# Work-class ROV with a manipulator arm and a grabber

**Who needs it**
- Offshore contractors who service valves and wellheads from ships. The vehicle holds on to a structure with one arm and works with the other.

**What it must do**
- Work at 3,000 m.
- Main arm, seven functions: lift 68 kg at full stretch, reach 1.1 m ahead of the vehicle's fixed parts, open 85 mm and grip with 3.5 kN.
- Grabber, four functions: open 150 mm and hold 68 kg.
- Hold station in a current of 1 m/s from any side.
- Carry 225 kg of tools, weighed in water, at neutral trim.
- After any one electrical fault on board, still turn and come up.

**Limits**
- 2.7 m long, 1.5 m wide and 1.55 m high, without arms and tether.
- 1,700 kg in air.
- 36 kW on board, at 500 V.
- Recovered by its tether: 26.7 kN at the lift point.
- Life in salt water. It stands on deck in the sun and works in water near freezing.

**What it must fit**
- Armoured tether, 22 mm across, with a 14 mm inner sheath: 3,000 V at 800 Hz, and optical fibres.
- Tool skids hung underneath, 9.81 kN, on four self-locking pins that fit 25 mm holes, 410 mm apart across and 670 mm apart lengthways.
- 19 mm T-handles to ISO 13628-8.
- Our three cameras (84 mm across), six lamps (64 mm), scanning and profiling sonars, gyro compass and Doppler log.

**Volume and service**
- 10 vehicles a year.
- Thrusters and arms must come off on deck with hand tools.

---

## What the sea and the job ask

- Pressure: 1,025 × 9.81 × 3,000 = 30.2 MPa.
- Current on the broadside, 2.2 × 1.39 m, drag factor 1.2: ½ × 1,025 × 1.2 × 3.06 × 1² = 1.9 kN.
- Main arm: 68 kg is 667 N. At 1.53 m from the shoulder that is 1,020 N m. The arm's own weight adds about 330 N m in air.
- Ten vehicles a year pay for no mould, so nearly every piece is cut, turned or printed.

## Five choices that set the layout

| Choice | Taken | Rejected, and why |
|---|---|---|
| Propulsion | Seven direct electric thrusters | Hydraulic: 26.4 kW at the propellers with 30% loss takes 38 kW, over the 36 kW limit |
| Level thrusters | Four, at 42° to the keel | Two along and two across: the side pair gives 1.6 kN astern, under 1.9 kN |
| Transformer tanks | Oil-filled, 13 mm wall | Dry: the same wall would see 306 MPa, above 6061's yield |
| Arm joints | Hydraulic cylinders | Geared motors: a reducer for 1,350 N m is about 200 mm across, in a link 100 mm wide |
| Hull | Polypropylene sheets round a metal lift frame | All aluminium: each litre weighs 1.7 kg in water, while polypropylene floats |

## A lift path that bypasses the plastic

The tether's armour is potted in a cone in the stainless termination. The head frame lies on the termination's flange: 26.7 kN on about 4,000 mm² is 7 MPa. Eight 35 mm posts join head frame and keel frame, with 3.3 kN on each M12 bolt on average, and 3.9 kN on the fore four, as the tether pulls 35 mm ahead of the posts' middle. Across its hole and the cable windows the head frame bends with 13.35 kN × 190 mm on 265 × 30 mm: 64 MPa, against a yield of 240. Arms, tanks, power unit and tool skid hang on the keel frame.

Against aluminium, polypropylene shrinks by 4.7 mm per metre at the seabed and grows by 4 mm per metre in the sun. Floor and deck therefore have slots that point to the lift frame's middle, and steel sleeves carry the bolts through them.

## Floating level

The vehicle displaces 1,514 L, or 1,552 kg of sea water. The 930 L of syntactic foam, 400 kg/m³, lift 930 × 0.625 = 581 kg. Six blocks form the top; ten more fill the space under the deck. With oil and lead the mass is estimated at 1,548 kg, so the vehicle floats slightly light.

Four 25 kg lead slabs lie evenly about the tool-skid sockets and come off for payload without changing trim. Lead under the stern balances the arms.

## Thrust and one circuit lost

Each motor gives 30 N m at 1,200 rpm, or 3.8 kW. With 60% reaching the water through 0.067 m², thrust is ∛(4 × 1,025 × 0.067 × 2,260²) = 1.1 kN. I allow 0.78 kN astern. Four level thrusters then push sideways with at least 4 × 0.78 × 0.67 = 2.1 kN. Against an oblique current along one diagonal pair's axes only that pair helps: 1.1 + 0.78 = 1.9 kN, while the larger outline drags with ½ × 1,025 × 1.2 × 3.4 × 1² = 2.1 kN. The level thrusters stand 419 mm from the keel line, so that their motors' tails end 5 mm, and their cables about 3 mm, inside the side plates' outer faces. Only 6 mm further out, both would stick out and take the knocks.

Each 22 kW transformer feeds its own 500 V circuit, with two level thrusters. Starboard also has two vertical ones; port has one, and the pump, whose drive takes its 24 V from starboard. The port load is 3 × 4 + 6 + 0.6 = 18.6 kW. By these ratings both circuits together take 35.2 kW.

That leaves 0.8 kW, only 2%, for losses in motors and drives. Control must therefore add the pods' full rating to what the drives report, and cap the total at 36 kW by slowing the vertical thrusters first. If 10% is lost, full load would draw 35.2 / 0.9 = 39.1 kW, and the vertical thrusters get 10.2 kW of their 3 × 4 / 0.9 = 13.3.

Both circuits pass through the termination box. There each has its cores joined in a moulded splice of its own, sealed to the back of its connector. With bare joints, one short in the box could stop both circuits, and the vehicle would float up but couldn't turn.

## What stays dry

The electronics of pods and thruster drives stay in air. The pods' tubes, 240 mm outside and 196 inside, see 2 × 30.2 × 120² / (120² − 98²) = 181 MPa at the bore, against a yield of 240. Their flat caps, 50 mm thick and pierced by up to eleven ports, have still to be worked out. The thrusters' drive tubes, 84 and 60 mm, see 123 MPa. Tanks, junction boxes, thruster motors and the cases of valve packs and power unit are filled with oil at up to 0.7 bar above the sea. Thruster motors have oil circuits of their own, because their shaft seals wear.

## Joint torques at their worst places

The large cylinders have a 55 mm bore and a 20 mm rod. At 210 bar the rod side pulls 43.3 kN.

| Joint | Needs, N m | Has, N m |
|---|---|---|
| Shoulder, 30° down | 1,210 | 43.3 kN × 31.4 mm = 1,360 |
| Shoulder, 90° up, forearm level | 790 | 43.3 × 21.4 = 930 |
| Elbow, straight | 790 | 43.3 × 34 = 1,470 |
| Elbow, folded | 730 | 43.3 × 22.9 = 990 |
| Azimuth at its ends, 10° heel | 260 | 28.9 × 23 = 660 |
| Forearm roll, wrist bent 60° | 290 | 400 after friction |
| Wrist bend, at both ends | 330 | 22.2 × 18.6 = 410 |

The 16 mm pins in the rods' eyes are the smallest in that path. When a cylinder pushes they see 49.9 kN in double shear, 124 MPa, and their 20 mm bushes bear 156 MPa, which is to be tested. The wrist's gerotor motor turns the hand with 205 N m. One large cylinder at 30 mm/s takes 4.3 L/min, so the 15 L/min pump moves three at once. Lock valves hold the load without brakes.

A 38 mm piston inside each wrist's spindle works the hand. It pulls 19.6 kN, which gives each parallel jaw 19.6 × 28 × cos 25° / (2 × 62) = 4.0 kN when shut.

The static O-rings in palms, roll cover and wrist motor stubs see 210 bar too. Behind each lies a 1.4 mm PTFE back-up ring, without which it can burst and spray oil. To make room for it, the stubs reach 1.5 mm further into the spindles, and the hands' pistons are only 14.5 mm long.

## Materials and processes at ten a year

| Pieces | Material | Process |
|---|---|---|
| Side plates; floor, deck, skids | Polypropylene | Laser-cut; routed |
| Head and keel frames; posts | 6061 | Plasma-cut; sawn bar |
| Termination | 316 | Turned |
| Floats | Syntactic foam, painted | Routed or sawn |
| Motor housings, tanks, pods | 6061, anodised | Turned |
| Propeller shafts; propellers | 316; PA12 | Turned; powder-printed |
| Ducts, pylons | Polypropylene | Milled |
| Arm links; covers | 6061; 6063 | Milled; extruded, sawn |
| Cylinders: barrel, piston, rod | 6061, phosphor bronze, 420 | Turned; rods hardened and ground |
| Jaws; cranks and claws | 316; 420 | Milled; cranks and claws hardened |
| Lamp and camera clamps | Acetal | Milled |

Turned housings get spigots with O-rings. Milled pockets get corner radii that a cutter can reach.

Motors, transformers, pump, valve packs, compensators, bearings, most seals, connectors and instruments are bought.

## Hoses and plugs

Connectors are M20 for 3,000 V, M14 for 500 V and M12 for 24 V, so no plug fits another voltage. Seven hoses and a sensor lead pass through the roll shaft's 24 mm bore. At elbow and wrist the hoses cross the joint's axis, where bending hardly changes their length.

## Building and servicing

Thrusters, tanks, pods and cylinders are built and tested on the bench. Tanks and power unit go on the keel frame, then the arms, the head frame with its boxes, the deck, thrusters and pods. Lower floats, side plates and top floats follow. A thruster comes off with four foot screws, an arm with four base bolts, after their plugs and hoses. The base bolts are reached from below, with the vehicle on blocks. For a vertical thruster the top floats round it must come off first.

## Check against the brief

| Target | Verdict |
|---|---|
| 3,000 m | To be tested under pressure |
| Size | Met: 2,415 × 1,325 × 1,388 mm |
| 1,700 kg | Not shown until weighed: nominal 1,500, with oil and lead an estimated 1,548; what is still to be added comes on top |
| 225 kg of tools | **Missed**: the lead weighs 91 kg in water. The rest needs 214 L of foam and 147 kg of lead, which takes the mass to about 1,780 kg. That foam must go on only with the tools, so that it needs no lead: 1,548 − 100 + 86 = 1,534 kg. Its place has to be worked out |
| 1 m/s current | Broadside 2.1 kN against 1.9; to be tested, also with the tools' foam on. **Missed** obliquely: 1.9 kN against 2.1. The level thrusters need stronger motors or larger propellers |
| 68 kg, both arms | Grabber: met. 667 N × 0.82 m = 550 N m, and with at most the main arm's 330 for its own weight it needs 880 of the shoulder's 1,360. Main arm: to be tested, as its shoulder has only 12% in hand at 30° down, before friction. Friction and pressure loss have to be worked out first; if they take more, the cylinder needs a larger bore |
| Reach | Met: 1.28 m ahead of the front bar |
| Main hand | Opening met: 97 mm. Grip to be tested: 4.0 kN before friction in pins and spool |
| Grabber opening | Met: 187 mm at the tips |
| One electrical fault | Met for a fault in one circuit when swimming free, also in the termination box, where each has its own sealed splice. **Missed** if either circuit fails while the grabber holds a structure or the main hand a fixed T-handle: the pump needs both, and the valves lock the hands shut. An accumulator that can be bled on deck, and valves that either circuit can switch, must open both hands |
| 36 kW, 500 V | Met only once control's cap is written and tested: if 10% is lost in motors and drives, all at full load would draw 39.1 kW, so the vertical thrusters get 10.2 kW of their 13.3 |
| Lift and skid loads | To be proof-loaded |
| Interfaces | Met: tether, skid pins, T-handle grooves and instrument mounts are to size |
| Salt water | **Missed** by the 420 steel; the rest to be tested |
| Sun and cold | Not shown: a UV-stabilised polypropylene has to be specified, and seals and oil tested near freezing |
| Service on deck | To be tested |

Weak spots:

- The main arm, when straight, meets the front bar at about 64° up, the grabber meets a lamp at about 75°, and the arms can meet each other. Control must keep them clear, by position sensors on the cylinders of both arms. The hands' spin isn't sensed, so it must reckon with each hand at its widest.
- Hardened 420 pits in sea water, and the arms have no anodes. They need them, and a steel that resists pitting, such as super duplex, whose strength, wear and resistance to hydrogen cracking beside anodes have to be checked.
- With the arms out, the vehicle hangs an estimated 4° nose down. What the vertical thrusters need to level it has to be worked out.

The model that follows doesn't have the tools' foam, the hands' release, the arms' anodes, the new steel and the stronger level thrusters yet, and control's software is still to be written. It can't go to the workshop without the release, the new steel and those thrusters, nor before the pods' caps and the friction at the main arm's shoulder are worked out. The rest can follow before delivery.

design.py (build123d, millimetres) builds the pieces and their assembly, and ends with product, the parts list, where each made piece names the folder of its shop programs. Its other words: bodies: what moves as one, the first standing still; joins: how the copies of a body hold; joints: a tree, each at 0 in the pose drawn; stops: copies that meet at the end of a range; loops: pins that close a linkage; cables: drawn only; order: each copy with the way it comes from, and how far; show: about six seconds of the product at work; carries: the load of its use; yearly: how many are made in a year; spec: the ratings, loads, sizes and flows of such a product; drives: what moves each axis; tools: tool points with their payload; balances: it walks, flies, swims or balances; tolerances: datums, sizes and fits that matter, by piece. Part 1 of 7:

FILE: design.py
"""Electric work-class ROV, 3000 m, with a seven-function arm and a four-function grabber. The bow is -y, port is +x."""
import math
from functools import cache

from build123d import *


# ---------------------------------------------------------------- sizes: all parts
PITCH = {3: 0.5, 4: 0.7, 5: 0.8, 6: 1, 8: 1.25, 10: 1.5, 12: 1.75, 16: 2}  # ISO 261 coarse
CLEAR = {3: 3.4, 4: 4.5, 5: 5.5, 6: 6.6, 8: 9, 10: 11, 12: 13.5}  # ISO 273 medium
HEAD = {3: 5.5, 4: 7, 5: 8.5, 6: 10, 8: 13, 10: 16, 12: 18}  # ISO 4762
KEY = {3: 2.5, 4: 3, 5: 4, 6: 5, 8: 6, 10: 8, 12: 10}
SLIP = 0.05  # clearance of a spigot, taken off its diameter
PRESS, PIN_PRESS = 0.01, 0.03  # interference of a bearing in an aluminium seat, and of a dowel in its reamed hole
WASHER, WIDE_WASHER = {6: (6.4, 12, 1.6), 8: (8.4, 16, 1.6), 10: (10.5, 20, 2), 12: (13, 24, 2.5)}, {6: (6.4, 18, 1.6), 12: (13, 37, 3)}  # ISO 7089, ISO 7093
SLEEVE_D, SLEEVE_WALL, SLEEVE_HOLE, SLEEVE_FLANGE = 22, 4, 22.5, (34, 3)  # steel sleeves where a loaded bolt passes through plastic
PP_TRAVEL = 0.0055  # polypropylene shrinks by 0.47 % against aluminium at 3000 m and 20 K colder, and grows by 0.4 % in the sun
EARTH_REACH, EARTH_HEIGHT = 6, 4  # earth screw M4
CORD, GLAND_DEPTH, GLAND_WIDTH = 3, 2.5, 4.2  # O-ring cord and its groove, ISO 3601
FINE_CORD, FINE_DEPTH, FINE_WIDTH = 2.5, 2, 3.4
PLUG_THREAD, PLUG_PITCH, PLUG_REACH, PLUG_HEIGHT, PLUG_SEAT = 14, 1.5, 9, 28, 24  # bulkhead connector M14 x 1.5
HIGH_SHELL, LOW_SHELL, SHELL_FLATS = 20, 12, {12: 17, 14: 19, 20: 27}  # 3000 V and 24 V have connectors of their own size, so that no plug fits another voltage
INLET_NECK, PUMP_NECK = 26, 12  # long necks lift hexagon and sleeve clear of a pylon, and of the power unit's ribs
ELBOW_THREAD, ELBOW_PITCH, ELBOW_REACH, ELBOW_HEIGHT, ELBOW_TAIL = 8, 1, 5.5, 8, 14  # hose elbow, taper thread M8 x 1, DIN 158
X, Y, Z = (1, 0, 0), (0, 1, 0), (0, 0, 1)
NX, NY, NZ = (-1, 0, 0), (0, -1, 0), (0, 0, -1)
BOTH = (-1, 1)

# ---------------------------------------------------------------- sizes: frame
WIDTH, SIDE_T, SIDE_H = 1325, 25, 1288
INSIDE = WIDTH / 2 - SIDE_T
BOW, TOE, STERN = -1135, -1065, 1065
CROWN_FORE, CROWN_AFT = -560, 540  # the top is level between these
WINDOW = [(975, 950, 70), (-998, 950, 140), (-858, 110, 100), (975, 110, 150)]
FLOOR_Z, FLOOR_T, FLOOR_END, FLOOR_SEAM = 35, 50, 1060, 35  # floor and deck are two sheets each
FLOOR_TOP = FLOOR_Z + FLOOR_T
DECK_Z, DECK_T, DECK_FORE, DECK_AFT = 982, 30, -1110, 1060
DECK_TOP = DECK_Z + DECK_T
FLOOR_SCREWS = (965, 715, 465, 215, -170, -395, -645, -895)
DECK_SCREWS = (945, 695, 445, -375, -607, -839, -1071)
FRAME_SCREW, BARREL_D, BARREL_L, BARREL_IN = 70, 16, 24, 28
GRILLE_HALF, GRILLE_Z, GRILLE_EAR, EAR_Z, EAR_SCREW = 283, 1000, 332, 1258, 308
GRILLE_HOLE, GRILLE_PITCH, GRILLE_ROWS = 60, 105, ((1065, 4), (1141, 3), (1217, 4))
EAR_NUT_Z = 1236
VENT_D = 90
VENTS = [(s * x, y) for s in BOTH for x, ys in ((490, (720, 540, -30, -540)), (295, (720, 540, 150, -30, -350, -540, -700)), (100, (720, 540))) for y in ys]
BAR_Y, BAR_T, BAR_Z, BAR_H, BAR_ROUND = -1350, 45, 990, 115, 12
BRACKET_X, BRACKET_W, BRACKET_Z, BRACKET_TOP = 400, 50, 957, 1005
BAR_SCREW_Z, BRACKET_SCREW_Y = (1030, 1082), (-1085, -1015)
SONAR_Y, SONAR_SCREW, SONAR_GLAND = -1203, 24, (72, 40)

# ---------------------------------------------------------------- sizes: lift frame
LIFT_Y, HEAD_HALF = 35, (210, 275)
POST_D, POST_X, POST_Y = 35, 190, (170, 240)
POSTS = [(sx * POST_X, LIFT_Y + sy * y) for sx in BOTH for sy in BOTH for y in POST_Y]
HEAD_PLATE_T, KEEL_PLATE_T, HEAD_RECESS, KEEL_RECESS = 30, 35, 15, 15
KEEL_Z = FLOOR_Z - KEEL_PLATE_T
KEEL_SEAT = KEEL_Z + KEEL_RECESS
SPINE_HALF, SPINE_END, BEAM_HALF, BEAM_Y, BAY_R = 235, 1030, 600, (-965, -750), 30  # the keel frame: a spine, and a beam under the arms
KEEL_BAYS = ((125, -880, -5), (125, 75, 520), (165, 450, 800))  # half width, start and end of the windows that leave the spine two rails
SKID_X, SKID_Y, SKID_SCREWS = (SPINE_HALF + 3, INSIDE - 2.5), (-680, 770), [(x, y) for x in (380, 590) for y in (-600, 60, 670)]
FLOOR_RECESS, HEAD_ROOM = 15, 25  # the screws that hold units on the floor are sunk in its underside, and pass through the skids
DOCKS, DOCK_D = [(s * 205, y) for s in BOTH for y in (-300, 370)], 25  # sockets for a tool skid's pins
LOOM_HALF, LOOM_Y = 42, (85, 180)  # where the pods' cables go down
POST_TOP = DECK_Z - HEAD_PLATE_T
TERMINATION_D, TERMINATION_H, TERMINATION_FLANGE, TERMINATION_SPIGOT, TETHER_D = 80, 290, 15, 12, 22
TERMINATION_TAIL = HEAD_PLATE_T + TERMINATION_FLANGE + TERMINATION_SPIGOT
SPLICE_D, SPLICE_BORE, SPLICE_L, SPLICE_END, SPLICE_SCREW_R, SPLICE_PLUG_R = 110, 86, 180, 16, 49, 28  # the oil-filled box in which the tether's cores and fibres part
CORE_SPLICE_D, CORE_SPLICE_IN = 12, 42  # each circuit's cores are joined in a splice of their own, sealed to their connector's back
SOCKET_D, SOCKET_L = 44, 80  # the cone in which the tether's armour is potted
CORE_D, CORE_PLATE, CORE_SPIGOT, CORE_SCREW_R, ARMOUR_T = 14, (78, 12), (54, 12), 33.5, 1.5  # under the cone: the tether's inner sheath, its gland's plate, the armour's ends
SOCKET_Z = CORE_SPIGOT[1] + ARMOUR_T - TERMINATION_TAIL

# ---------------------------------------------------------------- sizes: float
FLOAT_HALF, FLOAT_FORE, FLOAT_TOP, FLOAT_END_Z, FLOAT_ROUND, FLOAT_GAP = 635, -1115, 1388, 1334, 65, 1
BAY_HALF, HATCH_HALF, HATCH_Z, TETHER_WELL = 152, 330, 1290, 200
RIM_ROUND, RIM_D = 12, 300  # the wells' rims are rounded square to the crown, with the largest rounding cutter
WELL_D, DUCT_ROOM_D, DUCT_ROOM_Z = 304, 364, 1112
PYLON_ROOM_HALF, PYLON_ROOM_Z, PYLON_ROOM_R = 78, 1302, 34
TIE_SEAT_Z, TIE_RECESS, TIE_HOLE, TIE_BOLT = 1320, 44, 16, 340
TIES_FORE, TIES_AFT, TIES_HATCH = [(130, -560), (535, -970)], [(330, 520), (500, 880)], [(330, -265), (330, 265)]
TIES = [(s * x, y) for s in BOTH for x, y in TIES_FORE + TIES_HATCH + TIES_AFT]
UNDER_FLAT, UNDER_Z, UNDER_EDGE_Z = 100, 808, 936  # the floats under the deck are deepest amidships and thin out behind the side plates
BELLY_HALF, FORE_BELLY, AFT_BELLY, LOOM_WAY = 315, (-600, -255), (325, DECK_AFT), (70, 890)
BELLY_WELL, BELLY_HOLE, BELLY_CABLE_Y, BELLY_GRIP = 350, 50, 195, 92
BELLY_BOLTS = [[(s * 230, y) for s in BOTH for y in ys] for ys in ((-340, -500), (410, 960))]
WING_X, WING_L, WING_Y, WING_BOLT, WING_GRIP = BELLY_HALF + 10, 300, (-151, 151, DECK_AFT - 150), (450, 85), 42
FLANK_X, FLANK_Z, FLANK_L, FLANK_Y = (HEAD_HALF[0] + 3, WING_X - 3, 380), (570, 735, 855), 340, -56  # the floats beside the lift frame: deep over half their length, rebated for the wing floats
FLANK_BOLTS, FLANK_GRIP = [(280, 35), (280, 135)], 312

# ---------------------------------------------------------------- sizes: thruster (z along the shaft, from the duct's middle; y toward the foot)
THRUSTER_X, THRUSTER_Y, THRUSTER_Z, THRUSTER_ANGLE = 419, 600, 705, 42  # the motors' tails and cables stay inside the side plates' outer faces
WELL_X, WELL_FORE, WELL_AFT, WELL_Z = 330, -790, 620, 985
DUCT_D, DUCT_BORE, DUCT_HALF, DUCT_LUG, DUCT_FLAT = 335, 300, 65, 15, 166.5
STAY_T, STAY_PAD, STAY_END, STAY_SCREWS, SADDLE_EDGE = 25, 13, -16, (-32, -52), 46
PROP_D, HUB_D, HUB_Z, HUB_L, BLADE_TWIST, BLADE_W = 294, 68, -6, 40, 48, 18
MOTOR_D, STATOR_D, TAIL_BORE, TUBE_Z = 100, 88, 84, (-275, -35)
STATOR_Z, WINDING, ROTOR_D, AIR_GAP = (-228, -83), 12, 60, 0.5
SHAFT_D, ROTOR_SEAT, TAIL_JOURNAL, SHAFT_SHOULDER, SHAFT_END = 25, 30, 20, 26, 56
PROP_SEAT, SEAL_SLEEVE_Z = 22, (-22, -7)  # the shaft steps down from the bearing to the seal's hard sleeve
MOUTH_STEP, NOSE_MOUTH, TAIL_MOUTH = 2, -53, -258  # the tube is wider at its screw holes, so that the O-rings pass them untouched
NOSE_IN, NOSE_END, TAIL_IN, TAIL_END = -67, -10, -245, -308
NOSE_BEARING, TAIL_BEARING, SHAFT_SEAL = (25, 47, 16), (20, 42, 12), (25, 40, 7)  # 3005, 6004, DIN 3760
NOSE_RING, TAIL_RING, NOSE_SCREW, TAIL_SCREW, SADDLE_Y = -61, -251, -45, -265, 62
PLUG_Z, PLUG_ANGLE, END_PLAY = -289, 35, 0.15
FOOT_Y, FOOT_T, FOOT_HALF, FOOT_Z = DECK_Z - THRUSTER_Z, 20, 74, (-185, -65)
FIN_T, SLEEVE_HALF, SLEEVE_Z, SLEEVE_BORE, SLEEVE_ROUND = 28, 52, -135, 84.6, 12  # the largest rounding cutter
FOOT_SCREW_X, FOOT_SCREW_Z, FOOT_SLEEVE = 63, (-85, -165), (16, 2.5)  # a foot's screws are tight on steel sleeves, which dowel it too
FOOT_SCREWS = [(s * FOOT_SCREW_X, z) for s in BOTH for z in FOOT_SCREW_Z]
STRIP_W, STRIP_L, FOOT_STRIP_T, NUT_STRIP_T = 20, 104, 6, 12  # strips under the foot and in the deck spread the screws' load over the plastic
DRIVE_Y, DRIVE_D, DRIVE_BORE, DRIVE_Z, DRIVE_END_T, DRIVE_CAP_T = 190, 84, 60, (-278, -90), 26, 24
DUCT_SCREWS, INLET_Y = [(s * 28, 178) for s in BOTH], 201
DRIVE_SPIGOT, DRIVE_CAP_SCREW, TRAY_Y, TRAY_END, TRAY_PLAY = 16, 36, -14, -135, 0.2
SERVO, SERVO_Z, SERVO_POST, NODE_HOLES = (44, 20, 100), -190, 3, 32
NODE_BOARD, BOARD_T = (40, 76), 1.6
STAND_HALF, STAND_H, STAND_WALL, STAND_BASE, STAND_BOLT = WELL_X - FOOT_Y, 155, 24, 30, (38, 30)

# ---------------------------------------------------------------- sizes: tanks, power unit, pods and boxes
CAN_D, CAN_BORE, CAN_L, LID_T = 250, 224, 270, 15
CAN_MOUTH, CAN_LAND, CAP_COLLAR, CAP_RING, CAP_SPIGOT = 232, 229, 15, 22, 28  # a can slides over its spigot's O-ring and on to a collar
CAP_SCREW_Z, CAP_SCREW_ANGLES = 8.5, (30, 90, 150, 210, 270, 340)  # one screw is out of step, so that a can goes on one way only
LID_SPIGOT, LID_SCREW_R, LID_BLEED_R = 14, 118.5, 95  # a lid goes on without turning, after its leads are joined
CAN_PORTS = ((0, 120), (95, 200))  # angle and height of the two oil ports; on a lying can the upper one is its bleed
TANK_X, TANK_SCREW, LID_PLUG = 140, 70, 45
HPU_AT, HPU_HALF, HPU_FLAT, HPU_SCREW = (90, 890, 236), 80, 108, 34
RIB_PITCH, RIB_GAP, RIB_DEPTH, RIBS = 30, 14, 9, 5
HPU_ROOM, HPU_WEB, HPU_PILOT, HPU_MOTOR_SCREW, PUMP_SCREW, PUMP_L = 184, 12, 80, 53, 54.5, 150
HPU_PORT_ANGLES, HPU_PORT_Z, HPU_OIL_WAYS = (90, 120), (0, 45), ((78, 0), (0, -76))  # pressure leaves through the web, the return ends beside the motor
PIPE_D, PIPE_WALL, PIPE_R, PIPE_Y, PIPE_TURN_Z, PIPE_IN = 8, 1.5, 25, 70, -215, 12  # the pressure pipe from the pump's end to the web, EN 10305-1
ADAPTOR_THREAD, ADAPTOR_L, GALLERY_D = 12, (125, 28), 6  # cutting-ring adaptors, ISO 8434-1; the web's is long, so that its nut stands clear of the housing
POD_D, POD_BORE, POD_L, POD_X, POD_Z, POD_FLANGE, POD_SPIGOT = 240, 196, 340, 235, 1147, 25, 25
POD_SCREW_R, POD_RINGS, POD_PLUG_R, POD_PLUGS, FIBRE_PORT = 109, (8, 17), 70, 11, 1
SADDLE_T, SADDLE_HALF, SADDLE_BOLT, SADDLE_EAR, SADDLE_AT, SADDLE_GAP = 25, 150, 137, 60, (70, 270), 7
CHASSIS_T, CHASSIS_W, CHASSIS_L, CHASSIS_FOOT, CHASSIS_SCREW = 3, 150, 260, 42, (22, 27)
CHASSIS_NECK, CHASSIS_FLARE = 38, (50, 70)
HUB_BOARD, HUB_HOLES, HUB_BOARD_Z, STANDOFF, STANDOFF_D = (110, 90), (50, 40), 215, 10, 4.2
MODULE_Z, MODULE_SCREW, MODULE_FLANGE = 110, 62, 4
BOX, BOX_WALL, BOX_X, GASKET_T, BOX_LID_T = (290, 250, 85), 20, 58, 2, 20
BOX_SCREWS = [(i * (BOX[0] - BOX_WALL) / 4, j * (BOX[1] - BOX_WALL) / 6) for i in range(-2, 3) for j in (-3, -1, 1, 3) if abs(i) == 2 or abs(j) == 3]
BOX_HANGER, BOX_PLUG_Z, BOX_OUTLETS, BOX_OIL, FUSE_SCREW = 90, 48, (88, 48, 8), (98, 64), 100
MANIFOLD, MANIFOLD_Z, MANIFOLD_SCREW, MANIFOLD_ROWS, NIPPLE_L = (80, 24, 40), 14, 24, (13, 29), 16  # it shares out the thrusters' oil
PACK_AT, PACK_HALF, PACK_SCREW, PACK_MAINS, PACK_MAINS_Z = (82, -300), (72, 45), 30, 38, (25, 65)
PACK_PITCH, PACK_NIPPLE, PACK_STUB = 22, 16, 16
COMPENSATORS, COMPENSATOR_SCREW = [(100, -425), (-60, -425), (110, 400), (-30, 385), (325, 440), (435, 370)], 30
HUNG_AT, HUNG_GRIP = (268, 175), 18  # the thrusters' compensators hang under the deck
GYRO_AT, INSTRUMENT_D, GYRO_H, INSTRUMENT_SCREW = (440, 190), 180, 290, 65
LOG_AT, LOG_D, LOG_Z, LOG_FLANGE, LOG_SCREW, LOG_WINDOW = (490, 540), 150, (-75, 95), 216, 96, 230  # it looks down through floor and skid
INGOT, INGOT_X, INGOT_Y = (210, 56, 45), -520, (890, 952, 1014)
BALLAST, BALLAST_X, BALLAST_Y, BALLAST_SCREW = (340, 110, 35), 437, (890, 1003), 110  # under the stern, against the arms' weight: it stays aboard
PAYLOAD_LEAD, PAYLOAD_X, PAYLOAD_Y, PAYLOAD_SCREW = (255, 250, 35), 485, 250, 80  # in the skids, evenly about the docks' middle: it comes off for payload
LEAD_RECESS, LEAD_ROOM = 12, 3
ANODE, ANODE_PITCH, ANODE_Y, ANODE_TAP = (105, 82, 60), 110, 995, 25  # on the keel's end, in a notch of the floor: they are bolted from below and slide out astern

# ---------------------------------------------------------------- sizes: lamps and cameras
LAMP_D, CAMERA_D, CLAMP_T, CLAMP_WALL, CLAMP_SLIT = 64, 84, 36, 10, 7
LAMP_STEM, CAMERA_REACH, TWIN_RISE, PINCH_OUT = 112, 66, 86, 16
LAMP_HIGH, LAMP_LOW, LAMP_DIP = (555, -1060), (-962, 425), 20
PAN_HIGH, PAN_LOW, PAN_BASE_D, PAN_BASE_H, PAN_SCREW = -1045, -695, 160, 66, 50
TILT_H, TILT_HALF, TILT_SHAFT, TILT_SOCKET, TILT_POSE = 142, 32, 25, 20, (5, 6)

# ---------------------------------------------------------------- sizes: arms (x along the link, y to its left)
ARM_X, ARM_Y, BASE_HALF, FORK = 475, -985, 64, 72
TOE_IN = 13  # of the bases, so that each cylinder ends its stroke before its arm meets the side plate
ARM_Z = FLOOR_TOP + BASE_HALF
BASE_BOLTS, BASE_POST, BASE_CHEEK = [(x, s * 52) for x in (-60, -200) for s in BOTH], 25, -33
GUIDE_D, GUIDE_X, GUIDE_HALF, GUIDE_H, GUIDE_IN, GUIDE_R = 8, -165, 38, 58, 16, 16
SHOULDER_X, UPPER_ARM, ELBOW_RISE, FOREARM = 110, 550, 88, 530
PLATE_T, PLATE_HALF = 14, 35
PIN_D, PIN_GRIP, PIN_THREAD, PIN_END, PIN_HEAD, PIN_SINK, PIN_KEY = 20, FORK + 2 * PLATE_T, 16, 18, 30, 9, 10
PIN_SHANK, JAW_PLAY = PIN_D - 0.04, 0.05
BUSH_D, BUSH_FLANGE, BUSH_LONG, BUSH_SHORT = 23, 1.5, 21.5, 11.5  # flanged wrapped bush, ISO 3547
TONGUE = FORK / 2 - BUSH_FLANGE - 0.1
LEVER, ANCHOR, HORN_R, EYE_SLOT = 55, 243, 19, 22
KNUCKLE_SLOTS, ELBOW_SLOT = (26, 55.5), 16  # floors of the slots for the rods' eyes
SHOULDER_HORN, SHOULDER_ANCHOR, ELBOW_HORN = 108, 248.7, 150  # angles of the levers; the shoulder's favours the arm stretched out low
COVER_TOP, COVER_T, COVER_SLANT, ARM_COVER_NOSE = 78, 5, 30, 10
ARM_COVER, GRABBER_COVER = (95, 492), (125, 371)
ARM_COVER_SCREWS, GRABBER_COVER_SCREWS = (222, 328, 466), (222, 279)
LATTICE_PITCH, LATTICE_W, LATTICE_L, LATTICE_ANGLE = 34, 13, 56, 55
ARM_LATTICE, GRABBER_LATTICE = ((75, 4), (365, 3)), ((75, 4),)
GRABBER_PINS, GRABBER_WRIST, GRABBER_RISE = (305, 345), 389, 18
BIG_RAM = dict(bore=55, outside=67, rod=20, stud=16, gland=58, eye=34, flats=21, pin=16, bush=18, guide=23, wiper=26, heel=28, shut=197, stroke=95)
SMALL_RAM = dict(bore=40, outside=51, rod=16, stud=12, gland=43, eye=26, flats=17, pin=12, bush=14, guide=18, wiper=22, heel=23, shut=166, stroke=66)
HEEL_FLANK, RAM_BOTTOM, PISTON_L, GLAND_L, GLAND_FLANGE, GLAND_PITCH, GLAND_RING, ROD_RING = 8, 22, 24, 28, 4, 1.5, 21, 7
GLAND_STEP, BACKUP_T, SCARF_ANGLE, SCARF_GAP = 4, 1.4, 30, 0.2  # the port's oil passes round the gland's step; a back-up ring, ISO 3601-4, shuts the gap on the O-ring's sea side
GUIDE_BUSH_L, WIPER_T, HEEL_BUSH, HEEL_BUSH_L, SENSOR_OVER = 15, 3, 22, 20, 8
ROD_NECK, SENSOR_ANGLE, SPACER_T, OIL_BAR, AZIMUTH_BAR = 6, 32, 2, 210, 140
ROLL_D, ROLL_BORE, ROLL_Z, ROLL_COVER_T, ROLL_FLAT = 135, 88, (-5, 175), 15, 63
VANE_Z, VANE_W, VANE_ROOT, COLLAR_D, ROLL_SWING = (47, 119), 24, 26.5, 68, 270
VANE_ENDS = (VANE_Z[0] + 0.12, VANE_Z[1] - 0.12)  # of vane, stop and collar; their rubber seals span the end play
ROLL_SHAFT, ROLL_HOLLOW, ROLL_BUSH, ROLL_BUSH_L, ROLL_SHAFT_Z = 50, 24, 55, 30, (-18, 225)
ROLL_SCREW_R, STOP_SCREWS, ROLL_PORT, ROLL_COVER_RING, ROLL_RINGS = 54, (61, 105), 32, 41, (4, 162)
THRUST_RING, THRUST_SEAT, THRUST_PRESS = (50.4, 60, 6.55), 6.5, 0.08  # a bronze ring at each end of the collar takes the push and pull on the hand
COLLAR_SEAL, COLLAR_CAP_T, COLLAR_GROOVE = (61.5, COLLAR_D, 3), 2, 4.5  # round each, in a closed groove, a PTFE ring on a rubber one parts the two chambers
ROLL_BUSH_Z = (VANE_Z[0] - THRUST_SEAT - ROLL_BUSH_L, VANE_Z[1] + THRUST_SEAT)  # close to the vane, whose side load they take
VANE_SEAL_X, VANE_SCREW_X, VANE_SCREW_PITCH, VANE_GRIP = -6, 4.5, 13, 8.5  # five screws hold the vane down, all on one side of its seal
VANE_SEAL_TOP = round(math.sqrt((ROLL_BORE / 2) ** 2 - VANE_SEAL_X ** 2), 1)
STOP_DOWEL, STOP_DOWEL_L, STOP_DOWEL_IN, STOP_PLUG_REACH = 12, 24, 7.5, 6.8  # a pull dowel takes the stop's torque off the screws; it slides in, and a plug keeps it
ROLL_END, ROLL_KEY, ROLL_KEY_SEAT, ROLL_KEYWAY, ROLL_KEY_Z = 46, (14, 9), 5.5, 3.8, (181, 221)  # parallel key DIN 6885 A 14 x 9 x 40
VANE_SEAL_T, VANE_GROOVE, STOP_SEAL_ANGLE, STOP_HALF, BONDED_SEAL = 3, (4.5, 2.5), 16, 19, (8.7, 14, 1)
SADDLE_SCREWS, SADDLE_UNDER = [(x, s * 20) for x in (52, 112) for s in BOTH], -22
FOREARM_D, FOREARM_Z, FOREARM_SCREW, CHANNEL, CHANNEL_FLOOR, FORK_Z = 112, 177, 203, 54, -29, 468
WRIST_LEVER, WRIST_ANCHOR, WRIST_HORN, WRIST_SLOT = 38, 200, 84, 18
WRIST_TONGUE = CHANNEL / 2 - BUSH_FLANGE - 0.1
WRIST_D, WRIST_L, WRIST_BORE, WRIST_FLANGE, WRIST_BACK = 112, 176, 86, 16, 64
WRIST_SPIGOT, WRIST_RING, WRIST_SCREW_R, WRIST_SCREWS, WRIST_DOWEL = 11, 4.5, 49, (42, 90, 138, 250, 290), (6, 12)
SPINDLE_THREAD, WRIST_DRAIN_Z = 45, 28  # the thread is under the seals' diameter
GEROTOR_D, GEROTOR_Z, GEROTOR_SCREW, SPINDLE_HEX, HEX_L = 80, (8, 72), 30, 24, 10
FEEDS, FEED_D, FEED_SEAL, FEED_SEAT, MOTOR_DOWEL = ((-20, 32), (0, 20), (20, 32)), 4, (5, 2), 1.5, (8, 16)  # angle and radius of the ports in the motor's back: one way, the jaw, the other way
STUB_D, STUB_RING = 12, 91.7  # the oil's way from the motor's shaft into the spindle
WRIST_BEARING, FRONT_BEARING, WRIST_BEARING_Z, WRIST_SEAL, SWIVEL_D = (50, 80, 16), (60, 85, 13), (87, 149), (65, 85, 8), 56  # 6010, 61912, DIN 3760; each has its own step of the spindle
SPINDLE_Z, SPINDLE_FLANGE, SWIVEL_Z, SWIVEL_RINGS = (74, 190), 96, 132, (123, 141)
JAW_BORE, JAW_ROD, JAW_PISTON, JAW_GLAND, JAW_BOTTOM = 38, 16, 14.5, 56.8, 95
PALM_T, PALM_HALF, PALM_SCREWS, LINK_T, JAW_PIN = 12, 22, [(sx * 22, sy * 31) for sx in BOTH for sy in BOTH], 20, 8
CRANK_AT, FOLLOWER_AT, LINK_L, CRANK_LEVER, CRANK_TIP, CRANK_SWING, SPOOL_T = (42, 36), (17, 80), 62, 28, 7.5, 50, 8
JAW_SHUT, CLAW_SHUT, JAW_W, JAW_L, JAW_TIP = -3, -23, 40, 100, 14
T_BAR, T_BAR_Z, T_BAR_DEPTH = 19, 70, 8  # grooves for the bar and the stem of a 19 mm T-handle, ISO 13628-8
CLAW_L, CLAW_HALF, CLAW_HEEL, CLAW_ROOT, CLAW_GAPS = 210, 30, 36, 76, ((-18, 2), (14, 40))
CLAW_NOTCHES = ((-4.5, 122.5), (-18.5, 147))  # seats for a 19 mm rail
ARM_POSE = dict(azimuth=2 - TOE_IN, shoulder=8, elbow=-24, roll=-70, bend=-15, spin=90, jaw=2)
GRABBER_POSE = dict(azimuth=4 + TOE_IN, shoulder=-6.5, spin=0, jaw=8)


# ---------------------------------------------------------------- features
def polar(r, angle):
    return r * math.cos(math.radians(angle)), r * math.sin(math.radians(angle))


def at(point, out, x=None):
    """A place on a face: its z points out of the work."""
    return Plane(origin=point, x_dir=x, z_dir=out).location


def radial(r, angle, z):
    return at((*polar(r, angle), z), (*polar(1, angle), 0), NZ)


def outline(*corners):
    """A sketch through corners (u, v); a third number rounds that corner, or chamfers it if it is negative."""
    with BuildSketch(mode=Mode.PRIVATE) as s:
        Polygon(*[c[:2] for c in corners], align=None)
        for u, v, size in (c for c in corners if len(c) == 3):
            corner = s.vertices().sort_by_distance((u, v, 0))[0]
            fillet(corner, size) if size > 0 else chamfer(corner, -size)
    return s.sketch


def belt(*wheels):
    """A sketch of tangents and arcs, anticlockwise round circles (u, v, r): r < 0 is hollow, r = 0 a corner."""
    spans = []
    for (u, v, r), (p, q, s) in zip(wheels, wheels[1:] + wheels[:1]):
        turn = math.degrees(math.atan2(q - v, p - u) - math.acos((r - s) / math.hypot(p - u, q - v)))
        spans.append((Vector(u, v) + Vector(*polar(r, turn)), Vector(p, q) + Vector(*polar(s, turn))))
    with BuildSketch(mode=Mode.PRIVATE) as s:
        with BuildLine():
            for (a, b), (c, _) in zip(spans, spans[1:] + spans[:1]):
                Line(a, b)
                if (c - b).length > 1e-6:
                    TangentArc(b, c, tangent=b - a)
        make_face()
    return s.sketch


def oblong(u0, u1, v0, v1, r=0):
    return outline(*[(u, v, r) if r else (u, v) for u, v in ((u0, v0), (u1, v0), (u1, v1), (u0, v1))])


def slab(sketch, plane, start, end, mode=Mode.ADD):
    """Extrudes a sketch that lies on a plane from start to end along the plane's normal."""
    extrude(plane.offset(start) * sketch, end - start, dir=plane.z_dir, mode=mode)


def turned(*profile, mode=Mode.ADD):
    """Revolves a half section of (diameter, z) about z; a third number as in outline."""
    revolve(Plane.XZ * outline(*[(p[0] / 2, *p[1:]) for p in profile]), Axis.Z, mode=mode)


def peg(places, d, height):
    with Locations(*places):
        Cylinder(d / 2, height, align=(Align.CENTER, Align.CENTER, Align.MIN))


def drilled(places, d, depth, above=0):
    with Locations(*[p * Pos(0, 0, above) for p in places]):
        Cylinder(d / 2, depth + above, align=(Align.CENTER, Align.CENTER, Align.MAX), mode=Mode.SUBTRACT)


def tapped(places, d, reach, pitch=None, pilot=None):
    """A thread for a screw that goes in by reach, and the core hole under it."""
    pitch = pitch or PITCH[d]
    drilled(places, d, reach + 2 * pitch)
    drilled(places, round(d - pitch, 1), pilot or reach + 5 * pitch)


def countersunk(places, d, depth):
    """For ISO 10642."""
    drilled(places, CLEAR[d], depth)
    with Locations(*places):
        Cone(CLEAR[d] / 2, 1.12 * d, 1.12 * d - CLEAR[d] / 2, align=(Align.CENTER, Align.CENTER, Align.MAX), mode=Mode.SUBTRACT)


def counterbored(seats, d, depth, above, head=None):
    """For ISO 4762: the head, or its washer, bears on the seat."""
    drilled(seats, CLEAR[d], depth)
    drilled(seats, (head or HEAD[d]) + 2, 0, above)


def groove(d, z, way, depth=GLAND_DEPTH, width=GLAND_WIDTH):
    """Profile corners of an O-ring groove centred on z, for a profile that runs along way; a negative depth lies in a bore."""
    return [(d, z - way * width / 2), (d - 2 * depth, z - way * width / 2), (d - 2 * depth, z + way * width / 2), (d, z + way * width / 2)]


def ring_groove(d, z, way, inside=False):
    return groove(d, z, way, -FINE_DEPTH if inside else FINE_DEPTH, FINE_WIDTH)


def cap_spigot(z, way):
    """Profile corners of the spigot that a can stands on, from its shoulder at z: a collar for the screws, then a smaller land whose O-ring passes their holes untouched."""
    collar, land, step = CAN_MOUTH - 3 * SLIP, CAN_LAND - 3 * SLIP, z + way * (CAP_COLLAR - 0.5)
    return [(collar, z), (collar, step, -0.5), (land, step), *groove(land, z + way * CAP_RING, way), (land, z + way * CAP_SPIGOT, -1)]


def slotted(places, width, bottom, top):
    """Slots in a plastic sheet for what stands fast on the lift frame. All point to the frame's middle: they locate the sheet, and let it shrink and grow."""
    for spoke in (Vector(p.position.X, p.position.Y - LIFT_Y) for p in places):
        with BuildSketch(mode=Mode.PRIVATE) as s:
            with Locations(spoke + Vector(0, LIFT_Y)):
                SlotCenterToCenter(math.ceil(2 * PP_TRAVEL * spoke.length), width, rotation=math.degrees(math.atan2(spoke.Y, spoke.X)))
        slab(s.sketch, Plane.XY, bottom, top, Mode.SUBTRACT)


def thread(male, d, pitch, start, end):
    ends = [[0, 0, p] if isinstance(p, (int, float)) else list(p) for p in (start, end)]
    return {"male": male, "d": d, "pitch": pitch, "from": ends[0], "to": ends[1]}


def point(frame, x=0, y=0, z=0):
    return [round(v, 4) for v in (frame * Pos(x, y, z)).position]


def direction(frame, way):
    return [round(v, 6) for v in (frame * Pos(*way)).position - frame.position]


def threads_at(places, d, depth):
    return [thread(False, d, PITCH[d], point(p), point(p, z=-depth)) for p in places]


CUT, KEEP = Mode.SUBTRACT, Mode.INTERSECT
SIDEWAYS = Plane.XZ  # sketches in x and z, for bodies that are symmetric about y = 0
HERE = Location()


# ---------------------------------------------------------------- places: frame and equipment
SIDES = [Pos(s * (WIDTH - SIDE_T) / 2, 0, 0) for s in BOTH]
SIDE_HOLES = [(y, FLOOR_Z + FLOOR_T / 2) for y in FLOOR_SCREWS] + [(y, DECK_Z + DECK_T / 2) for y in DECK_SCREWS]
FRAME_SCREWS = [at((s * WIDTH / 2, y, z), (s, 0, 0)) for s in BOTH for y, z in SIDE_HOLES]
FRAME_NUTS = [at((s * (INSIDE - BARREL_IN), y, z), (s, 0, 0), Z) for s in BOTH for y, z in SIDE_HOLES]
EAR_SEATS = [at((0, s * EAR_SCREW, SIDE_H), Z) for s in BOTH]
EAR_NUTS = [at((0, s * EAR_SCREW, EAR_NUT_Z), Z, X) for s in BOTH]
BRACKETS = [Pos(s * BRACKET_X, 0, 0) for s in BOTH]
BAR_SCREWS = [at((0, BAR_Y, z), NY) for z in BAR_SCREW_Z]
BRACKET_SCREWS = [at((0, y, BRACKET_Z), NZ) for y in BRACKET_SCREW_Y]
SONAR_SCREWS = [at((0, SONAR_Y + s * SONAR_SCREW, BRACKET_Z + 13), NZ) for s in BOTH]
SONARS = [b * Pos(0, SONAR_Y, BRACKET_TOP) for b in BRACKETS]
POST_FEET = [at((x, y, KEEL_SEAT), NZ) for x, y in POSTS]
POST_HEADS = [at((x, y, DECK_TOP - HEAD_RECESS), Z) for x, y in POSTS]
TIE_SEATS = [Pos(x, y, TIE_SEAT_Z) for x, y in TIES]
BELLY_SEATS = [[at((x, y, DECK_Z - BELLY_GRIP), NZ) for x, y in bolts] for bolts in BELLY_BOLTS]
WINGS = [Pos(0, y, 0) * Rot(0, 0, turn) for turn in (180, 0) for y in WING_Y]
WING_SEATS = [at((WING_BOLT[0], s * WING_BOLT[1], DECK_Z - WING_GRIP), NZ) for s in BOTH]
FLANKS = [Pos(0, FLANK_Y, 0) * Rot(0, 0, turn) for turn in (180, 0)]
FLANK_SEATS = [at((x, y, DECK_Z - FLANK_GRIP), NZ) for x, y in FLANK_BOLTS]
SKID_SEATS = [[at((s * x, y, KEEL_SEAT), NZ) for x, y in SKID_SCREWS] for s in BOTH]
SPLICE = Pos(0, 0, POST_TOP - TERMINATION_FLANGE)  # z = 0 is its mouth
SPLICE_SCREWS = [Pos(*polar(SPLICE_SCREW_R, a), DECK_Z) for a in range(30, 360, 60)]
SPLICE_PLUGS = [at((*polar(SPLICE_PLUG_R, a), -SPLICE_L), NZ) for a in (225, 315, 135, 45)]  # power, then fibre; starboard first
SPLICE_EARTH = Pos(0, 10, SPLICE_END - SPLICE_L)
CORE = Pos(0, 0, DECK_Z - TERMINATION_TAIL)  # z = 0 is the termination's end
CORE_SCREWS = [at((*polar(CORE_SCREW_R, a), -CORE_PLATE[1]), NZ) for a in range(45, 360, 90)]
CORE_GLAND, CORE_EARTH = at((0, 0, -CORE_PLATE[1]), NZ), at((0, 30, -CORE_PLATE[1]), NZ, X)
SPLICE_OIL, SPLICE_BLEED = radial(SPLICE_D / 2, 90, SPLICE_END + 14 - SPLICE_L), radial(SPLICE_D / 2, 300, -TERMINATION_SPIGOT - 4)
TANKS = [Pos(s * TANK_X, LIFT_Y, FLOOR_TOP + LID_T) * Rot(0, 0, 90) for s in BOTH]
TANK_SCREWS = [at((s * TANK_SCREW, 0, KEEL_SEAT - FLOOR_TOP - LID_T), NZ) for s in BOTH]
HPU = at(HPU_AT, X, Z)  # its x is up
CAN_FITTINGS = [radial(CAN_D / 2, a, z) for a, z in CAN_PORTS]
HPU_CANS = [Pos(0, 0, -HPU_HALF) * Rot(180, 0, -CAN_PORTS[1][0]), Pos(0, 0, HPU_HALF)]
CANS = [*TANKS, *[HPU * c for c in HPU_CANS]]
CAP_SCREWS, CAP_TAPS = ([radial(d / 2, a, CAP_SCREW_Z) for a in CAP_SCREW_ANGLES] for d in (CAN_D, CAN_MOUTH))
HPU_BLEEDS, HPU_FITTINGS = ([CANS[2] * CAN_FITTINGS[1 - n], CANS[3] * CAN_FITTINGS[n]] for n in range(2))
CAN_TOPS = [c * Pos(0, 0, CAN_L) * Rot(180, 0, 0) for c in CANS]
CAN_LIDS, CAN_END = [CAN_TOPS[k] for k in (0, 1, 3)], CAN_TOPS[2]
CAN_SCREWS = [at((*polar(LID_SCREW_R, a), -LID_T), NZ) for a in range(30, 360, 60)]
LID_PLUGS, LID_EARTH, LID_BLEED = [at((s * LID_PLUG, 0, -LID_T), NZ) for s in BOTH], Pos(LID_PLUG - 15, 20, LID_SPIGOT), at((LID_BLEED_R, 0, -LID_T), NZ)
HPU_SCREWS = [at((HPU_AT[0], HPU_AT[1] + s * HPU_SCREW, KEEL_SEAT), NZ) for s in BOTH]
HPU_MOTOR_SCREWS = [at((sx * HPU_MOTOR_SCREW, sy * HPU_MOTOR_SCREW, -HPU_WEB), NZ) for sx in BOTH for sy in BOTH]
PUMP_SCREWS = [at((s * PUMP_SCREW, 0, -HPU_WEB - 14), NZ) for s in BOTH]
HPU_PORTS = [radial(CAN_D / 2 - RIB_DEPTH - 1, a, z) for a, z in zip(HPU_PORT_ANGLES, HPU_PORT_Z)]
PUMP_OUTLET = at((0, PIPE_Y - 2 * PIPE_R, -PUMP_L), NZ)
ADAPTORS = [at((0, PIPE_Y, -HPU_WEB), NZ), Pos(0, 0, -HPU_WEB) * PUMP_OUTLET]
PIPE_ENDS = [a.position - (0, 0, length - PIPE_IN) for a, length in zip(ADAPTORS, ADAPTOR_L)]
PODS = [at((s * POD_X, 0, POD_Z), (s, 0, 0), (0, s, 0)) for s in BOTH]  # z outboard, y up
POD_ENDS = [HERE, Pos(0, 0, POD_L) * Rot(0, 180, 0)]
POD_SCREWS = [at((*polar(POD_SCREW_R, a), -POD_FLANGE + 9), NZ) for a in range(45, 360, 90)]
POD_PORTS = [at((*polar(POD_PLUG_R, k * 360 / POD_PLUGS), -POD_FLANGE), NZ) for k in range(POD_PLUGS)]
POD_EARTH = Pos(42, 22, POD_SPIGOT)
POD_VENT = at((0, -POD_PLUG_R, -POD_FLANGE), NZ)
SADDLES = [Pos(0, 0, z) for z in SADDLE_AT]
SADDLE_TOP = POD_Z - DECK_TOP
SADDLE_BOLTS = [at((s * SADDLE_BOLT, SADDLE_EAR, z), Y) for z in SADDLE_AT for s in BOTH]
CHASSIS_SCREWS = [at((s * CHASSIS_SCREW[0], -CHASSIS_SCREW[1], POD_SPIGOT + CHASSIS_T), Z) for s in BOTH]
HUB = at((0, STANDOFF, HUB_BOARD_Z), Y, X)
HUB_POSTS = [Pos(sx * HUB_HOLES[0], sy * HUB_HOLES[1], 0) for sx in BOTH for sy in BOTH]
MODULES = [at((0, CHASSIS_T, MODULE_Z), Y, X), at((0, 0, MODULE_Z), NY, X)]
MODULE_SCREWS = [at((s * MODULE_SCREW, CHASSIS_T + MODULE_FLANGE, MODULE_Z), Y) for s in BOTH]
BOXES = [at((s * BOX_X, LIFT_Y, POST_TOP - BOX[1] / 2), (s, 0, 0), (0, s, 0)) for s in BOTH]  # z outboard, y up
BOX_HANGERS = [at((s * BOX_HANGER, BOX[1] / 2 + HEAD_PLATE_T, BOX_PLUG_Z), Y) for s in BOTH]
BOX_PLUGS = [at((s * BOX[0] / 2, y, BOX_PLUG_Z), (s, 0, 0)) for s in BOTH for y in BOX_OUTLETS] + [at((0, -BOX[1] / 2, BOX_PLUG_Z), NY)]
BOX_OIL_PORT = at((BOX_OIL[0], -BOX[1] / 2, BOX_OIL[1]), NY, X)  # the port box feeds the termination box from it; the other's is plugged
MANIFOLD_AT = at((0, -BOX[1] / 2, MANIFOLD_Z), NY, X)
MANIFOLD_SEATS = [Pos(s * MANIFOLD_SCREW, 0, MANIFOLD[2]) for s in BOTH]
MANIFOLD_PORTS = [at((s * MANIFOLD[0] / 2, 0, z), (s, 0, 0)) for s in BOTH for z in MANIFOLD_ROWS] + [Pos(0, 0, MANIFOLD[2])]
BOX_EARTH, OIL_INLETS = Pos(30, -88, BOX_WALL), (2, 5)  # each box takes its oil in by its lowest hole aft
BOX_BLEED = at((BOX[0] / 2, BOX[1] / 2 - BOX_WALL - 4, BOX_WALL + 6), X)
LID_SCREWS = [Pos(x, y, BOX[2] + GASKET_T - 0.3 + BOX_LID_T) for x, y in BOX_SCREWS]
FUSE_SCREWS = [Pos(s * FUSE_SCREW, 0, BOX_WALL + MODULE_FLANGE) for s in BOTH]
PACKS = [Pos(s * PACK_AT[0], PACK_AT[1], FLOOR_TOP) * Rot(0, 0, 90 - s * 90) for s in BOTH]  # x outboard
PACK_PORTS = [at((PACK_HALF[0], PACK_PITCH * (n % 4 - 1.5), PACK_PITCH * (n // 4 + 1)), X) for n in range(20)]
FLOOR_GRIP = FLOOR_T - FLOOR_RECESS
PACK_SCREWS = [at((0, s * PACK_SCREW, -FLOOR_GRIP), NZ) for s in BOTH]
BLADDERS = [Pos(x, y, FLOOR_TOP) * Rot(0, 0, 180) for x, y in COMPENSATORS]
BLADDER_SCREWS, HUNG_SCREWS = ([at((0, s * COMPENSATOR_SCREW, -grip), NZ) for s in BOTH] for grip in (FLOOR_GRIP, HUNG_GRIP))
HUNG = [at((s * HUNG_AT[0], HUNG_AT[1], DECK_Z), NZ, NX) for s in BOTH]
LEVEL_GLAND = Pos(0, -34, 275)
INGOTS = [Pos(INGOT_X, y, FLOOR_TOP) for y in INGOT_Y]
INGOT_SEAT = Pos(0, 0, INGOT[2] - LEAD_RECESS)
ANODES = [Pos(ANODE_PITCH * (k - 1.5), ANODE_Y, FLOOR_Z) for k in range(4)]
ANODE_SEAT, ANODE_NUT = at((0, 0, KEEL_SEAT - FLOOR_Z), NZ), at((0, 0, 0), NZ)
INSTRUMENTS = [Pos(*xy, FLOOR_TOP) for xy in (GYRO_AT, LOG_AT)]
INSTRUMENT_SCREWS, LOG_SCREWS = ([at((0, s * y, -FLOOR_GRIP), NZ) for s in BOTH] for y in (INSTRUMENT_SCREW, LOG_SCREW))
BALLASTS = [at((s * BALLAST_X, y, FLOOR_Z), NZ, X) for s in BOTH for y in BALLAST_Y]
PAYLOAD_LEADS = [at((sx * PAYLOAD_X, LIFT_Y + sy * PAYLOAD_Y, FLOOR_Z), NZ, X) for sx in BOTH for sy in BOTH]
BALLAST_SEATS, PAYLOAD_SEATS = ([Pos(s * x, 0, KEEL_PLATE_T - LEAD_RECESS) for s in BOTH] for x in (BALLAST_SCREW, PAYLOAD_SCREW))

# ---------------------------------------------------------------- places: thrusters
ACROSS, ALONG = polar(1, 90 - THRUSTER_ANGLE)
LEVEL_THRUSTERS = [at((sx * THRUSTER_X, sy * THRUSTER_Y, THRUSTER_Z), (-sx * ACROSS, sy * ALONG, 0), (-sy * ALONG, -sx * ACROSS, 0)) for sy in BOTH for sx in BOTH]
UPRIGHT_THRUSTERS = [at((s * WELL_X, WELL_FORE, WELL_Z), NZ, (0, -s, 0)) for s in BOTH] + [at((0, WELL_AFT, WELL_Z), NZ, NX)]
THRUSTERS = LEVEL_THRUSTERS + UPRIGHT_THRUSTERS
STANDS = [Pos(0, WELL_FORE, DECK_TOP), Pos(0, WELL_AFT + WELL_X, DECK_TOP) * Rot(0, 0, 90)]
STAND_SCREWS = [at((sx * STAND_BOLT[0], sy * STAND_BOLT[1], -DECK_T), NZ) for sx in BOTH for sy in BOTH]
FOOT_SEATS = [at((x, FOOT_Y - FOOT_T, z), NY) for x, z in FOOT_SCREWS]
FOOT_SLEEVES = [s * Rot(180, 0, 0) for s in FOOT_SEATS]
FOOT_STRIPS, NUT_STRIPS = ([at((s * FOOT_SCREW_X, y, sum(FOOT_SCREW_Z) / 2), out, Z) for s in BOTH] for y, out in ((FOOT_Y - FOOT_T, NY), (FOOT_Y + DECK_T - NUT_STRIP_T, Y)))
SADDLE_SEATS = [at((0, SADDLE_Y, NOSE_SCREW), Y), at((0, SADDLE_Y, TAIL_SCREW), Y), at((0, -SADDLE_Y, TAIL_SCREW), NY)]
STAY_SEATS = [at((0, -DUCT_FLAT - STAY_PAD, z), NY) for z in STAY_SCREWS]
NOSE_SEAT = at((0, -MOTOR_D / 2, NOSE_SCREW), NY)
DUCT_SEATS = [Pos(x, y, DUCT_LUG - DUCT_HALF) for x, y in DUCT_SCREWS]
DRIVE = Pos(0, DRIVE_Y, 0)
MOTOR_PLUG = radial(MOTOR_D / 2 - 2, 90 - PLUG_ANGLE, PLUG_Z)
MOTOR_OIL_PORT = radial(MOTOR_D / 2, 90 + PLUG_ANGLE, PLUG_Z) * Rot(0, 0, 180)
MOTOR_BLEED = at((0, 12, TAIL_END), NZ)  # a motor is filled standing on its nose
MOTOR_EARTH, DRIVE_EARTH = Pos(*polar(26.5, 10), TAIL_IN), at((14, TRAY_Y, -249), Y)
PHASE_PLUG = radial(DRIVE_D / 2 - 2, PLUG_ANGLE - 90, PLUG_Z - 1)

INLET_PLUG = Pos(0, INLET_Y - DRIVE_Y, DRIVE_Z[1])
DRIVE_CAP_SEATS = [at((s * DRIVE_CAP_SCREW, 0, DRIVE_Z[0] - DRIVE_CAP_T + 5), NZ) for s in BOTH]
SERVO_AT = at((0, TRAY_Y, SERVO_Z), Y, X)
NODE_AT = SERVO_AT * Pos(0, 0, SERVO[1] + SERVO_POST)
NODE_POSTS = [Pos(0, s * NODE_HOLES, 0) for s in BOTH]

# ---------------------------------------------------------------- places: lamps and cameras (a clamp's x leaves its seat, its y runs aft along the instrument)
STEMS = [at((s * LAMP_HIGH[0], LAMP_HIGH[1], DECK_Z), X, NZ) for s in BOTH]
STEMS += [Pos(s * INSIDE, *LAMP_LOW) * Rot(LAMP_DIP, 0, 0) * Rot(0, 90 + s * 90, 0) for s in BOTH]
STEM_SEATS = [s * at((-18, 0, 0), NX) for s in STEMS[:2]] + [s * at((-SIDE_T, 0, 0), NX) for s in STEMS[2:]]
PANS = [Pos(0, PAN_LOW, FLOOR_TOP), Pos(0, PAN_HIGH, DECK_Z) * Rot(0, 180, 0)]
PAN_SCREWS = [PANS[0] * at((s * PAN_SCREW, 0, -FLOOR_GRIP), NZ) for s in BOTH] + [PANS[1] * at((s * PAN_SCREW, 0, -18), NZ) for s in BOTH]
TILTS = [p * Pos(0, 0, TILT_H) * Rot(-a, 0, 0) for p, a in zip(PANS, TILT_POSE)]
CRADLES = [t * Rot(0, a, 0) * Pos(TILT_HALF + 1, 0, 0) for t in TILTS for a in (0, 180)]  # low port, low starboard, high starboard, high port
CRADLE_SEAT = at((TILT_SOCKET / 2, -CLAMP_T / 2, 0), NY)
FORWARD = Rot(90, 0, 0)  # an instrument looks along its z
CAMERAS = [CRADLES[k] * Pos(CAMERA_REACH, y, 0) * FORWARD for k, y in ((0, -50), (1, -10), (3, -58))]
LAMPS = [s * Pos(LAMP_STEM, 0, 0) * FORWARD for s in STEMS]
LAMPS += [CRADLES[0] * Pos(CAMERA_REACH, -25, TWIN_RISE) * FORWARD, CRADLES[2] * Pos(CAMERA_REACH, -45, 0) * FORWARD]


def pinch_seat(reach, d, z=0, way=1):
    return at((reach + d / 2 + PINCH_OUT, 0, z + way * 15), (0, 0, way))


PINCHES = [s * pinch_seat(LAMP_STEM, LAMP_D) for s in STEMS] + [CRADLES[0] * pinch_seat(CAMERA_REACH, LAMP_D, TWIN_RISE), CRADLES[2] * pinch_seat(CAMERA_REACH, LAMP_D)]
PINCHES += [CRADLES[0] * pinch_seat(CAMERA_REACH, CAMERA_D, way=-1), CRADLES[1] * pinch_seat(CAMERA_REACH, CAMERA_D), CRADLES[3] * pinch_seat(CAMERA_REACH, CAMERA_D)]

# ---------------------------------------------------------------- places: arms (first the main arm, then the grabber)
POSES = (ARM_POSE, GRABBER_POSE)
ALONG_X = Rot(0, 90, 0)  # from a link's frame to that of a round piece on it: z forward, x down
BASES = [Pos(s * ARM_X, ARM_Y, ARM_Z) * Rot(0, 0, -90 - s * TOE_IN) for s in BOTH]
KNUCKLES = [b * Rot(0, 0, p["azimuth"]) for b, p in zip(BASES, POSES)]
UPPERS = [k * Pos(SHOULDER_X, 0, 0) * Rot(0, -p["shoulder"], 0) for k, p in zip(KNUCKLES, POSES)]
ELBOW = UPPERS[0] * Pos(UPPER_ARM, 0, 0) * Rot(0, -ARM_POSE["elbow"], 0)
ROLL = ELBOW * Pos(0, 0, ELBOW_RISE) * ALONG_X
FORE = ROLL * Rot(0, 0, 180 + ARM_POSE["roll"])
YOKE = FORE * Pos(0, 0, FOREARM) * Rot(0, -ARM_POSE["bend"], 0)
WRISTS = [YOKE * Pos(0, 0, WRIST_BACK), UPPERS[1] * Pos(GRABBER_WRIST, 0, GRABBER_RISE) * ALONG_X]
HOUSINGS = [WRISTS[0], WRISTS[1] * Rot(0, 0, 90)]
SPINDLES = [w * Rot(0, 0, p["spin"]) for w, p in zip(WRISTS, POSES)]
PALMS = [s * Pos(0, 0, SPINDLE_Z[1]) for s in SPINDLES]
SHUT = (JAW_SHUT, CLAW_SHUT)


def spool_height(swing):
    """Where the spool's groove stands when the cranks have opened by swing."""
    return CRANK_AT[1] + CRANK_LEVER * math.sin(math.radians(swing - CRANK_SWING / 2))


OPENED = [p["jaw"] - shut for p, shut in zip(POSES, SHUT)]
SPOOLS = [p * Pos(0, 0, spool_height(a)) for p, a in zip(PALMS, OPENED)]
JAW_ROD_L = spool_height(0) + SPINDLE_Z[1] - JAW_BOTTOM - JAW_PISTON
HANDS = [Rot(0, 0, 0), Rot(0, 0, 180)]
CRANKS, CLAWS = ([p * h * Pos(CRANK_AT[0], 0, CRANK_AT[1]) * Rot(0, pose["jaw"], 0) for h in HANDS] for p, pose in zip(PALMS, POSES))
FOLLOWERS = [PALMS[0] * h * Pos(FOLLOWER_AT[0], 0, FOLLOWER_AT[1]) * Rot(0, ARM_POSE["jaw"], 0) for h in HANDS]
JAWS = [c * Pos(0, 0, LINK_L) * Rot(0, -ARM_POSE["jaw"], 0) for c in CRANKS]
JAW_INNER = (FOLLOWER_AT[0] - CRANK_AT[0], FOLLOWER_AT[1] - CRANK_AT[1])
JAW_FACE = -round(CRANK_AT[0] + LINK_L * math.sin(math.radians(JAW_SHUT)), 1) + 0.1
T_BAR_X = JAW_FACE + T_BAR_DEPTH - T_BAR / 2
SHOULDER_EYE = (SHOULDER_X + polar(LEVER, SHOULDER_HORN)[0], polar(LEVER, SHOULDER_HORN)[1])
ELBOW_EYE = polar(LEVER, ELBOW_HORN)
WRIST_EYE = polar(WRIST_LEVER, WRIST_HORN - 90)


def ram_between(anchor, eye, frame, axis):
    """A cylinder's place (z from its anchor to its eye, y along the pins) and its length."""
    run = Vector(eye) - Vector(anchor)
    return at(anchor, run, Vector(direction(frame, axis)).cross(run)), run.length
